**Product:** replacement power steering return line for a car

**Who needs it and why**
- Garages replacing a leaking or rusted line between the steering gear and the oil reservoir.
- It must fit the car as found, with hand tools.

**Volume:** 20,000 a year.

**What it joins**
- Gear port: M16 x 1.5, core 14.4 mm, shoulder 15 mm below the face, no thread in the last 5 mm. Below the shoulder is a 10.5 mm O-ring seat, 3 mm deep, with a lead-in from 11 mm, over a 9.3 mm bore. Workshop torque is 25 Nm.
- Reservoir nipple: 9.5 to 10 mm, with the car's own clamp.

**Route (centre line, corner to corner, ±1 mm)**
- At the gear, from the shoulder: 79 mm, turn 113°, 66 mm, turn 75°, 47 mm. The second turn's direction is rotated 54° about the line.
- Past the frame, from the reservoir's side: 234, 80, 115, 77 and 41 mm, with turns of 86°, 77°, 14° and 64°. Their directions are rotated 180°, 104° and 10° in succession.
- Corner radius in both stretches: 25 mm at most.
- The stretches end about 170 mm apart, in open room. From the frame's other end to the nipple is about 880 mm along the free way round, also open.
- Gear and reservoir move a few millimetres against the frame. The car has no bracket points.

**Targets**
- 17.2 bar working pressure; flexible parts to SAE J189.
- Oil from -40 to 120 °C; road salt outside.
- Clear passage of 6.5 mm or more.
- 500 g at most, since the line hangs from its ends.
- The fitter can seat and aim the line before tightening it. Nothing that tightens it may come off and get lost.
- The port end can be kept clean between unpacking and fitting.

**Maker:** a vehicle fluid-line firm with machining, presswork, brazing, tube and hose work, moulding, coating and leak testing, and the usual suppliers of castings, rubber, fasteners and turned parts.

## Design

## What the route and the oil ask for

The route has two tight stretches that need a fixed shape, and two open ones that must flex. The pressure is low: 17.2 bar is 1.72 MPa. The harder loads are the 25 Nm at the port and the push that tries to slide a hose off its tube.

## Decisions

**1. Steel in the corners, hose in the open.**
- *Hose all the way* fails at the frame. J189 hose of this bore needs a 76 mm bend radius. The 86° and 77° corners would then take 76 × tan 43° + 76 × tan 38.5° = 131 mm of line between them, and there are 80 mm.
- *One steel tube from the gear past the frame* makes the corners, but would hang from the port joint as one stiff arm, shake it, and follow the gear's movement at the frame.
- So there are four lengths in a row: a hooked end tube, a short hose, a Z-shaped middle tube and a long hose that ends open for the nipple.

**2. Tube of 10 mm with a 0.7 mm wall.** It is the stock size next to the hose's 3/8 inch bore. A 1 mm wall would add 43 g over 702 mm of tube and narrow the pilot's bore from 7.1 to 6.5 mm, right on the limit. Pressure doesn't need it. The outside of a bend thins to about 0.7 × 20/25 = 0.56 mm, where the stress is 1.72 × 8.6 / (2 × 0.56) = 13 MPa. The steel is S235, which yields at 235 MPa, with a zinc coat against salt.

**3. One bend radius, 20 mm.** It is inside the 25 mm limit, and one bend die serves all six bends. The outer wall stretches by 5/20 = 25%, about as much as S235 gives in a tensile test, so the tube is bent over a mandrel and the first bends are checked for cracks.

**4. The port end is formed from the tube's own wall.** A brazed-on collar would be one more piece, and the brazing would burn off the zinc. Instead the wall is folded into a flange, 14 mm across and 1.4 mm thick. It passes the port thread's 14.4 mm core and lands on the shoulder. Ahead of it is an 8.5 mm pilot, 4.4 mm long, with a 9.2 mm lip at the tip. The lip centres the tube in the 9.3 mm bore and keeps the O-ring on.

**5. The O-ring seals and the thread only clamps.** An 8.3 x 1.2 mm HNBR ring stretches 2.4% on the pilot. It is then 8.5 + 2 × 1.2 = 10.9 mm across and, at its nominal size, enters the 11 mm lead-in. On an 8.7 mm pilot it would be 11.1 mm, and the edge might nick it. The gap to the seat is (10.5 - 8.5) / 2 = 1 mm, so the cord is squeezed by 0.2 mm, or 17%.

**6. A loose male nut, captive between flange and hook.** Its 10.3 mm bore turns freely on the tube but can't pass the flange or the hook. It slides 27.2 mm. With the flange on the shoulder, the port's face is only 13.6 mm behind the flange, so the nut draws right out of the port while the fitter aims the tube. A banjo bolt would need a flat sealing face on the outside of the port, and this port seals inside.

**7. Bead and one-ear clamp at each hose joint.** Pressure pushes the hose off with 1.72 × 78.5 mm² = 135 N, or 169 N if oil reaches the top of the bead. A smooth tube would leave that to friction. A crimped ferrule would need a support inside this thin tube. An 11.2 mm bead, with the band 1 mm behind it, locks the joint. The closed band leaves 3.15 mm for the rubber on the shank, but only (16.3 - 11.2) / 2 = 2.55 mm over the bead. The hose's free wall is 3.75 mm.

**8. Textile-braided NBR hose, 9.5 mm bore and 17 mm outside, to J189.** The braid is essential. Without it the rubber alone would carry 1.72 × 9.5 / 7.5 = 2.2 MPa of steady hoop stress, and would swell. The short hose is 234 mm long and the long one 920 mm. Their tightest curve is 80 mm in radius.

**9. A snap-on cap for the port end.** It grips the flange, so the tube needs no extra feature for it.

## How each piece is made

- **Both tubes:** cut from zinc-coated stock, deburred so that no edge cuts the hose, CNC bent, then end formed. At 20,000 a year a programmed bender suits better than a fixed bending tool for each shape. The shortest straight between bends is 20 mm, two diameters, which the bender's clamp can grip; a 25 mm bend radius would leave only 9 mm there.
- **End tube's straight leg:** 53 mm to the tip. It holds the nut and still leaves about 27 mm for the forming jaws.
- **Tube nut:** cold formed from C10C wire, pierced, thread rolled and barrel plated with zinc. The blank has no undercut along its axis.
- **Hoses:** cut square from the reel, so they have one section throughout.
- **Cap:** injection moulded in LDPE, parted at the mouth, with its outside taper as draft. The inner bead is low enough to strip off the core.

**Bought**
- Three stainless one-ear clamps, closing range 15.3 to 18.5 mm, with a 7 x 0.6 mm band. Open, they leave room for the hose to swell over the bead.
- One HNBR O-ring, 8.3 x 1.2 mm.

## Order of assembly

1. Cut and bend both tubes, and form the three hose beads.
2. Slide the nut onto the end tube, hexagon toward the hook.
3. Form the pilot, lip and flange. The nut is now captive. Flush both tubes.
4. Slip two open clamps onto the short hose and one onto the long hose.
5. Push the short hose 19 mm onto the end tube, then the middle tube 19 mm into its other end. A fixture sets the depth and the turn between the tubes.
6. Push the long hose onto the middle tube, and pinch all three ears.
7. Leak test. Pack the line with its O-ring and cap beside it. The ring is oiled and fitted at the car, and the cap covers the end until the port is ready.

## Check against the brief

| Target | Verdict |
|---|---|
| Route, 25 mm corner radius | Met as drawn: 20 mm at every bend, and each leg within about 0.5 mm of the brief's; the bender has to hold the rest of the ±1 mm |
| Port and nipple sizes | Port met only at nominal size: on the pilot the O-ring is 10.9 mm across, inside the 11 mm lead-in, but a thick cord is too big, see below. Nipple met: the hose's bore is 9.5 mm; the buyer has yet to say whether the car's clamp suits its 17 mm outside |
| 17.2 bar | Tubes met, 13 MPa at the bends; hose joints to be tested |
| SAE J189 hose | Met only with braided stock of that grade |
| 25 Nm at the port | Not met if the thread is slicker than reckoned, see below; to be tested with the flange coined harder |
| -40 to 120 °C | To be tested: NBR hose is near its limit at both ends, and the HNBR O-ring in the cold; grades rated for the whole range are still to be chosen |
| Road salt | To be tested: tubes and nut are zinc coated, but bending and end forming stretch the tubes' coat |
| Clear passage 6.5 mm | Met: 7.1 mm, at the pilot |
| 500 g | Met: under 450 g, with 113 g of tube and about 200 g of hose |
| Movement of gear and reservoir | To be worked out for the hose curve, see below, then tested |
| Seat and aim first, nothing lost | Met: the nut draws back 27.2 mm and can't come off |
| Clean port end | The cap covers it once the bag is open; its grip is to be tested, as the snap is only 0.1 mm a side |
| Hand tools | A 19 mm open-ended spanner fits the nut, whose hexagon stands 2.4 mm clear of the port's face; room to swing it is to be checked on the car |

**Weak spots**
- **Flange pressure.** At 25 Nm with an oiled thread (friction factor 0.15) the nut pushes with 25 / (0.15 × 0.016) = 10.4 kN. The flange bears on 46 mm² of shoulder, which gives 226 MPa against a yield of 235. A slicker thread would flatten the flange. It must be coined in forming with more force than the slickest thread can give, so that it is hardened before the nut presses it; this may crack the fold. A stronger steel would stretch too little for the bends.
- **Thin O-ring.** The lip lets the pilot sit 0.05 mm off centre, which takes a quarter of the thin cord's 0.2 mm squeeze and leaves 0.15 mm, and 2.4% stretch is a light grip. At the usual ±0.08 mm on the cord, a thick one is 11.06 mm across and catches on the lead-in, and a thin one keeps only 0.07 mm of squeeze. The ring must be ordered to a closer tolerance, under +0.05 mm, still to be agreed with its supplier. A thick cord's entry and a thin one's seal in the cold then have to be tested.
- **Hose seat.** The hoses go on 19 mm, so 14 mm of hose lies behind each bead, 7 mm of it under the band. At 17 mm there would be only 12 mm behind the bead. Pull-off and twist need trying on first samples, above all where the long hose can act as a lever on the middle tube.
- **Hose curve.** The tightest radius is only 4 mm above the 76 mm limit, so movement that closes the curve has little room. The radius at both ends of the movement has to be worked out before release; if it falls below 76 mm, the hose's length and curve must be changed to open it.
- **No bracket.** The middle tube hangs between two hoses, so work out its swing, compare it with the frame's outline, which the buyer has to supply, and check on the car that it doesn't knock against the frame.

## Flange still to change

The flange's coining force is still to be set: trials must find one that outdoes the slickest thread and doesn't crack the fold. The model below doesn't have it. It holds up release, and so do the rubber grades, the O-ring's tolerance, the hose curve's radius and the tests of the O-ring and the hose joints, because a leak at the port or a hose can spray hot oil and cost the driver the power steering.

design.py (build123d, millimetres) builds the pieces and their assembly, and ends with product, the parts list, where each made piece names the folder of its shop programs. Its other words: bodies: what moves as one, the first standing still; joins: how the copies of a body hold; joints: a tree, each at 0 in the pose drawn; holds_by: the pair that keeps a setting, or hand, or load; stops: copies that meet at the end of a range; order: each copy with the way it comes from, and how far; show: about six seconds of the product at work; set: formed after fitting; beside: lies by the product; part_of: the larger machine; yearly: how many are made in a year; spec: the ratings, loads, sizes and flows of such a product.

FILE: design.py
"""Power steering return line: port end, end tube, short hose, middle tube, long hose."""
from math import radians, tan

from build123d import *


# Tubes
TUBE_D = 10  # stock size next to 3/8 inch
TUBE_WALL = 0.7
TUBE_BORE = TUBE_D - 2 * TUBE_WALL
BEAD_D, BEAD_L, BEAD_RAMP, BEAD_BACK = 11.2, 5, 2.5, 1  # hose bead
BEAD_TIP_D = 9.2  # nosed in to enter the hose's bore
BEAD_END = BEAD_L + 2

# Port end, for an M16 x 1.5 O-ring steering port
# The port's seat is 10.5 across at the O-ring, over a bore of 9.3, and squeezes it by a sixth
FLANGE_D, FLANGE_T = 14, 2 * TUBE_WALL  # a fold of the wall, coined flat for the nut's nose; it passes the port thread's 14.4 core
FLANGE_CROWN, ROOT_R = 0.3, 0.3
CREASE = 0.2  # the fold's mouth in the bore
PILOT_D, PILOT_L = 8.5, 4.4  # stretches the O-ring by under 5 %, and keeps it inside the port's 11 lead-in
LIP_D, LIP_L, LIP_R = 9.2, 1.8, 0.3  # keeps the O-ring on, and centres the tube in the port's bore
PORT_END = PILOT_L + FLANGE_T + 2
ORING_BORE, ORING_CORD = 8.3, 1.2

# One-ear clamp, size 18.5 with a 7 x 0.6 band, as pinched
CLAMP_BORE, CLAMP_W, BAND_T = 16.3, 7, 0.6  # squeezes the hose's wall from 3.75 to 3.15
CLAMP_SET_BACK = 6  # leaves 14 of hose behind the bead
EAR_W, EAR_H, EAR_NECK = 7, 3.2, 2.6
EAR_TURNS = 165, -70, 175  # on the long hose, and at the foot and head of the short hose
CLAMP_R = CLAMP_BORE / 2 + BAND_T

# Hose, SAE J189 3/8 inch, 17.2 bar; its liner, braid and cover are drawn as one wall
HOSE_D, HOSE_BORE = 17, 9.5  # free sizes: the rubber gives to the shank, the bead and the band
CLAMP_TO_BEAD = 1  # the band locks right behind the bead
INSERTION = CLAMP_SET_BACK + CLAMP_W + CLAMP_TO_BEAD + BEAD_L

# Routes: rows of (straight, turn about the line, bend angle, bend radius), then the last straight
BEND_R = 2 * TUBE_D
MIDDLE_TUBE = [(215, 0, 86, BEND_R), (45, 180, 77, BEND_R), (97, 104, 14, BEND_R), (62, 10, 64, BEND_R)], 28
END_TUBE = [(32, 0, 75, BEND_R), (20, 54, 113, BEND_R)], 53
SHORT_HOSE = [(42, 0, 66, 80), (0, 15, 13, 320)], 27
LONG_HOSE = [(27, 0, 66, 105), (0, 0, 18, 245), (0, 0, 25, 490), (0, 0, 34, 250), (0, 0, 47, 335), (26, 50, 23, 80)], 0
SHORT_HOSE_TURN, END_TUBE_TURN = -43, -38  # each on the piece before it

# Tube nut, M16 x 1.5: loose on the end tube until the steering gear's port holds it
THREAD_D, PITCH = 16, 1.5
NUT_L, HEX_AF, HEX_H = 22.5, 19, 6.5
HEX_CORNERS = 21.6
NOSE_D, NOSE_L = FLANGE_D, 3.5
BLANK_D = 14.9  # pitch diameter of class 6g, with room for the zinc; left plain under the head
THREAD_FROM, THREAD_TO = NOSE_L + 0.8, NUT_L - HEX_H - PITCH
NUT_TURNS = 6  # in the port, tightened to 25 Nm
NUT_BORE, NUT_CHAMFER = 10.3, 0.4
NUT_INTO_HOOK = 2.5  # its play lets it run this far into the bend
NUT_TRAVEL = END_TUBE[1] + NUT_INTO_HOOK - NUT_L - PILOT_L - FLANGE_T

# Cap: a plain tapered cup. The flange snaps past its inner bead into the seat, and stops on the step
CAP_MOUTH_D, CAP_END_D, CAP_H, CAP_WALL = 16.8, 12.6, 17, 1
CAP_POINT = 16
CAP_POINT_H = CAP_END_D / 2 * tan(radians(CAP_POINT))
CAP_SEAT_D, CAP_BEAD_D, CAP_STEP_D, CAP_DRAFT = FLANGE_D, FLANGE_D - 0.2, FLANGE_D - 0.8, 0.05
CAP_BEAD_AT, CAP_STEP_AT, CAP_RAMP = 1.6, 4, 0.4  # below the mouth

# Where things lie
LINE_AT, LINE_TURN = (-172, 251, 8.9), (-0.35, 0.7, 2)
ORING_AT = 16, 147.5, ORING_CORD / 2
CAP_AT, CAP_HEADING = (42.5, 142.2, 0), 135


def route(rows, last):
    """The centre line of a route that leaves the origin along Z and first bends toward X, and the place of its far end."""
    place, edges = Location(), []
    for straight, turn, angle, radius in [*rows, (last, 0, 0, 0)]:
        if straight:
            edges.append(place * Edge.make_line((0, 0, 0), (0, 0, straight)))
        place = place * Pos(Z=straight) * Rot(Z=turn)
        if angle:
            half, full = (place * Pos(X=radius) * Rot(Y=a) * Pos(X=-radius) for a in (angle / 2, angle))
            edges.append(Edge.make_three_point_arc(place.position, half.position, full.position))
            place = full
    return Wire(edges), place


def end_of(path):
    return route(*path)[1]


def back_from(place, length=0):
    """The place that looks back along the line, so far behind this one."""
    return place * Pos(Z=-length) * Rot(X=180)


def resized(path, start, end):
    """The route with its first and last straights longer by start and end."""
    (first, *rows), last = path
    return [(first[0] + start, *first[1:]), *rows], last + end


def swept(path, outside, bore):
    with BuildPart() as pipe:
        with BuildSketch():
            Circle(outside / 2)
            Circle(bore / 2, mode=Mode.SUBTRACT)
        sweep(path=route(*path)[0])
    return pipe.part


def bead_end():
    """A tube's end with its hose bead, the tip at the origin: a long ramp to push on, a short one to hold."""
    outside = [(BEAD_TIP_D / 2, 0), (BEAD_D / 2, BEAD_RAMP), (BEAD_D / 2, BEAD_L - BEAD_BACK), (TUBE_D / 2, BEAD_L), (TUBE_D / 2, BEAD_END)]
    with BuildPart() as end:
        with BuildSketch(Plane.XZ) as wall:
            Polygon(*outside, *[(r - TUBE_WALL, z) for r, z in reversed(outside)], align=None)
            fillet(wall.vertices().filter_by_position(Axis.Y, BEAD_RAMP, BEAD_L), TUBE_WALL / 2)
        revolve(axis=Axis.Z)
    return end.part


def port_end():
    """A tube's end with lip, pilot and folded flange, the tip at the origin."""
    r, pilot, lip, land = TUBE_D / 2, PILOT_D / 2, LIP_D / 2, FLANGE_D / 2 - FLANGE_CROWN
    fold, back = PILOT_L + FLANGE_T / 2, PILOT_L + FLANGE_T
    with BuildPart() as end:
        with BuildSketch(Plane.XZ) as wall:
            Polygon((lip, 0), (lip, LIP_L / 2), (pilot, LIP_L), (pilot, PILOT_L), (land, PILOT_L), (land, back), (r, back),
                    (r, PORT_END), (r - TUBE_WALL, PORT_END), (r - TUBE_WALL, fold + CREASE / 2), (r + ROOT_R, fold),
                    (pilot - TUBE_WALL, fold - CREASE / 2), (pilot - TUBE_WALL, LIP_L), (lip - TUBE_WALL, 0), align=None)
            fillet(wall.vertices().filter_by(lambda v: v.X == lip), LIP_R)
            fillet(wall.vertices().filter_by(lambda v: (v.X, v.Y) in ((pilot, PILOT_L), (r, back))), ROOT_R)
            fillet(wall.vertices().filter_by(lambda v: v.X < r and abs(v.Y - fold) < CREASE), TUBE_WALL)
            with Locations((land, fold)):
                Ellipse(FLANGE_CROWN, FLANGE_T / 2)
        revolve(axis=Axis.Z)
    return end.part


def formed_tube(path, far_end, far_length):
    """A tube along its route, with a hose bead at its start and the given form at its far end."""
    twist = sum(turn for _, turn, _, _ in path[0])
    with BuildPart() as tube:
        add(bead_end())
        add(Pos(Z=BEAD_END) * swept(resized(path, -BEAD_END, -far_length), TUBE_D, TUBE_BORE))
        add(back_from(end_of(path)) * Rot(Z=twist) * far_end)
    return tube.part


def make_middle_tube():
    return formed_tube(MIDDLE_TUBE, bead_end(), BEAD_END)


def make_end_tube():
    return formed_tube(END_TUBE, port_end(), PORT_END)


def make_short_hose():
    return swept(SHORT_HOSE, HOSE_D, HOSE_BORE)


def make_long_hose():
    return swept(LONG_HOSE, HOSE_D, HOSE_BORE)


def nut_profile(shank_d):
    """Half the nut's section, from the nose up, with the threaded part at this diameter. Its countersink clears the flange's root."""
    bore, nose, shank, blank, corner = NUT_BORE / 2, NOSE_D / 2, shank_d / 2, BLANK_D / 2, HEX_CORNERS / 2
    under, run_in, c = NUT_L - HEX_H, shank - blank, NUT_CHAMFER
    thread = [(shank, THREAD_FROM + run_in), (shank, THREAD_TO - run_in), (blank, THREAD_TO)] if run_in else []
    return [(bore, ROOT_R), (bore + ROOT_R, 0), (nose - FLANGE_CROWN, 0), (nose, FLANGE_CROWN), (nose, NOSE_L), (blank, THREAD_FROM),
            *thread, (blank, under), (HEX_AF / 2, under), (corner, under + c), (corner, NUT_L - 2 * c), (HEX_AF / 2 - c / 2, NUT_L),
            (bore + c, NUT_L), (bore, NUT_L - c)]


def make_tube_nut():
    with BuildPart() as nut:
        with BuildSketch(Plane.XZ):
            Polygon(*nut_profile(THREAD_D), align=None)
        revolve(axis=Axis.Z)
        with BuildSketch():
            RegularPolygon(HEX_AF / 2, 6, major_radius=False)
        extrude(amount=NUT_L, mode=Mode.INTERSECT)
    return nut.part


def make_clamp():
    """The ear points along X, and the band's lock lies opposite it."""
    loop_h = EAR_H - BAND_T / 2
    loop_at = (CLAMP_R + EAR_H - loop_h / 2, 0)
    with BuildPart() as clamp:
        with BuildSketch():
            with Locations(loop_at):
                RectangleRounded(loop_h, EAR_W, 1.8 * BAND_T)
            with Locations((CLAMP_R, 0)):
                Rectangle(2 * BAND_T, EAR_NECK)
            with Locations(loop_at):
                RectangleRounded(loop_h - 2 * BAND_T, EAR_W - 2 * BAND_T, 0.8 * BAND_T, mode=Mode.SUBTRACT)
            with Locations((CLAMP_R + BAND_T, 0)):
                Rectangle(3 * BAND_T, EAR_NECK - 2 * BAND_T, mode=Mode.SUBTRACT)
            Circle(CLAMP_R)
        extrude(amount=CLAMP_W / 2, both=True)
        with BuildSketch(Plane.XZ.rotated((0, 0, 150))):  # embossed lock
            with Locations((CLAMP_R, 0)):
                Ellipse(BAND_T, CLAMP_W / 2 - BAND_T)
        revolve(axis=Axis.Z, revolution_arc=60)
        Cylinder(CLAMP_BORE / 2, CLAMP_W, mode=Mode.SUBTRACT)
        with Locations((CLAMP_R + EAR_H + EAR_NECK - BAND_T / 2, 0)):  # dimple in the ear's roof
            Sphere(EAR_NECK, mode=Mode.SUBTRACT)
    return clamp.part


def make_o_ring():
    with BuildPart() as ring:
        Torus((ORING_BORE + ORING_CORD) / 2, ORING_CORD / 2)
    return ring.part


def cap_hollow():
    seat, floor = CAP_SEAT_D / 2, CAP_END_D / 2 - CAP_WALL
    bead, step = CAP_H - CAP_BEAD_AT, CAP_H - CAP_STEP_AT
    with BuildPart() as hollow:
        with BuildSketch(Plane.XZ) as half:
            Polygon((0, CAP_WALL), (floor, CAP_WALL + floor * tan(radians(CAP_POINT))), (CAP_STEP_D / 2, step - CAP_RAMP),
                    (seat - CAP_DRAFT, step), (seat, bead - CAP_RAMP), (CAP_BEAD_D / 2, bead),
                    (CAP_MOUTH_D / 2 - CAP_WALL, CAP_H), (0, CAP_H), align=None)
            fillet(half.vertices().sort_by(Axis.Y)[1], CAP_WALL / 2)
        revolve(axis=Axis.Z)
    return hollow.part


def make_cap():
    with BuildPart() as cap:
        with BuildSketch(Plane.XZ) as half:
            Polygon((0, 0), (CAP_END_D / 2, CAP_POINT_H), (CAP_MOUTH_D / 2, CAP_H), (0, CAP_H), align=None)
            fillet(half.vertices().sort_by(Axis.Y)[1], 1.5 * CAP_WALL)
        revolve(axis=Axis.Z)
        add(cap_hollow(), mode=Mode.SUBTRACT)
    return cap.part


# Each piece starts where the one before it ends
middle_at = Location(LINE_AT, LINE_TURN) * Plane((0, 0, 0), x_dir=(0, -1, 0), z_dir=(1, 0, 0)).location
long_at = back_from(middle_at, -INSERTION)
short_foot = middle_at * end_of(MIDDLE_TUBE) * Pos(Z=-INSERTION)
short_at = short_foot * Rot(Z=SHORT_HOSE_TURN)
short_head = short_at * end_of(SHORT_HOSE)
end_at = short_head * Pos(Z=-INSERTION) * Rot(Z=END_TUBE_TURN)
port = back_from(end_at * end_of(END_TUBE))
nut_at = port * Pos(Z=PILOT_L + FLANGE_T + NUT_TRAVEL)
outlet = back_from(long_at * end_of(LONG_HOSE))
hose_mouths = long_at, short_foot, back_from(short_head)
clamps_at = [mouth * Pos(Z=CLAMP_SET_BACK + CLAMP_W / 2) * Rot(Z=turn) for mouth, turn in zip(hose_mouths, EAR_TURNS)]


def way(place, sign=1):
    return list(Plane(place).z_dir * sign)


def point(place, along=0):
    return list((place * Pos(Z=along)).position)


if __name__ == "__main__":
    clamp = make_clamp()
    assembly = Compound(children=[
        middle_at * make_middle_tube(),  # Middle tube-1
        end_at * make_end_tube(),  # End tube-1
        nut_at * make_tube_nut(),  # Tube nut-1
        long_at * make_long_hose(),  # Long hose-1
        short_at * make_short_hose(),  # Short hose-1
        *[place * clamp for place in clamps_at],  # Ear clamp
        Location(ORING_AT) * make_o_ring(),  # O-ring-1
        Pos(CAP_AT) * Rot(Z=CAP_HEADING) * Rot(Y=CAP_POINT) * make_cap(),  # Cap-1
    ])

product = {
    "name": "Power steering return line",
    "yearly": 20000,
    "part_of": "car's power steering",
    "pieces": {
        "Middle tube": {"folder": "middle_tube", "material": "mild steel S235", "finish": "#989b92 zinc steel"},
        "End tube": {"folder": "end_tube", "material": "mild steel S235", "finish": "#989b92 zinc steel", "set": True},
        "Tube nut": {"folder": "tube_nut", "material": "cold-heading steel C10C", "finish": "#a4c0d6 zinc steel"},
        "Cap": {"folder": "cap", "material": "LDPE", "finish": "#f5cc1e plastic"},
        "Long hose": {"folder": "long_hose", "material": "rubber NBR", "finish": "black rubber"},
        "Short hose": {"folder": "short_hose", "material": "rubber NBR", "finish": "black rubber"},
        "Ear clamp": {"bought": "stepless one-ear hose clamp 15.3 to 18.5, band 7 x 0.6", "material": "stainless steel 304", "finish": "stainless steel"},
        "O-ring": {"bought": f"ORING {ORING_BORE}x{ORING_CORD}", "material": "rubber HNBR", "finish": "black rubber"},
    },
    "bodies": {"line": ["Middle tube-1"], "nut": ["Tube nut-1"]},
    "joins": [
        ["Long hose-1", "Middle tube-1", "clamp"], ["Short hose-1", "Middle tube-1", "clamp"], ["Short hose-1", "End tube-1", "clamp"],
        ["Ear clamp-1", "Long hose-1", "crimp"], ["Ear clamp-2", "Short hose-1", "crimp"], ["Ear clamp-3", "Short hose-1", "crimp"],
    ],
    "joints": [{"name": "nut", "type": "turn-slide", "on": "line", "moves": "nut", "at": point(nut_at), "axis": way(nut_at, -1),
                "range": [0, NUT_TRAVEL], "holds_by": "hand"}],
    "stops": [{"joint": "nut.slide", "at": at, "between": ["Tube nut-1", "End tube-1"]} for at in (0, NUT_TRAVEL)],
    "beside": ["O-ring-1", "Cap-1"],
    # A fixture sets each hose's depth and the turn between the tubes
    # The clamps go on open, and are pinched once the tubes are in; they are drawn pinched throughout
    "order": [
        {"put": ["Tube nut-1"]},
        {"put": ["End tube-1"], "from": way(port), "travel": END_TUBE[1] + 10},
        {"group": "short hose", "steps": [
            {"put": ["Short hose-1"]},
            {"put": ["Ear clamp-2"], "from": way(short_foot, -1), "travel": 15},
            {"put": ["Ear clamp-3"], "from": way(short_head), "travel": 15}]},
        {"put": ["@short hose"], "from": way(short_head, -1), "travel": INSERTION + 5},
        {"put": ["Middle tube-1"], "from": way(short_foot, -1), "travel": INSERTION + 5},
        {"group": "long hose", "steps": [{"put": ["Long hose-1"]}, {"put": ["Ear clamp-1"], "from": way(long_at, -1), "travel": 15}]},
        {"put": ["@long hose"], "from": way(long_at), "travel": INSERTION + 5},
        {"put": ["O-ring-1", "Cap-1"], "from": [0, 0, 1], "travel": 20},
    ],
    "show": [
        {"move": {"nut.slide": NUT_TRAVEL - NUT_TURNS * PITCH}, "seconds": 1},
        {"move": {"nut.slide": NUT_TRAVEL, "nut.turn": NUT_TURNS * 360}, "seconds": 2.5, "steady": True},
        {"move": {"nut.slide": NUT_TRAVEL - NUT_TURNS * PITCH, "nut.turn": 0}, "seconds": 2, "steady": True},
        {"move": {"nut.slide": 0}, "seconds": 1},
    ],
    "spec": {
        "size": [580, 540, None],
        "grams": 450,
        "mates": [["Tube nut-1", "M16x1.5"]],
        "loads": [{"in": copy, "bar": 17.2} for copy in ("End tube-1", "Short hose-1", "Middle tube-1", "Long hose-1")],
        "flows": [{"of": "oil", "bar": 17.2, "in": point(port, 5), "out": point(outlet, 5), "bore": 6}],
    },
}
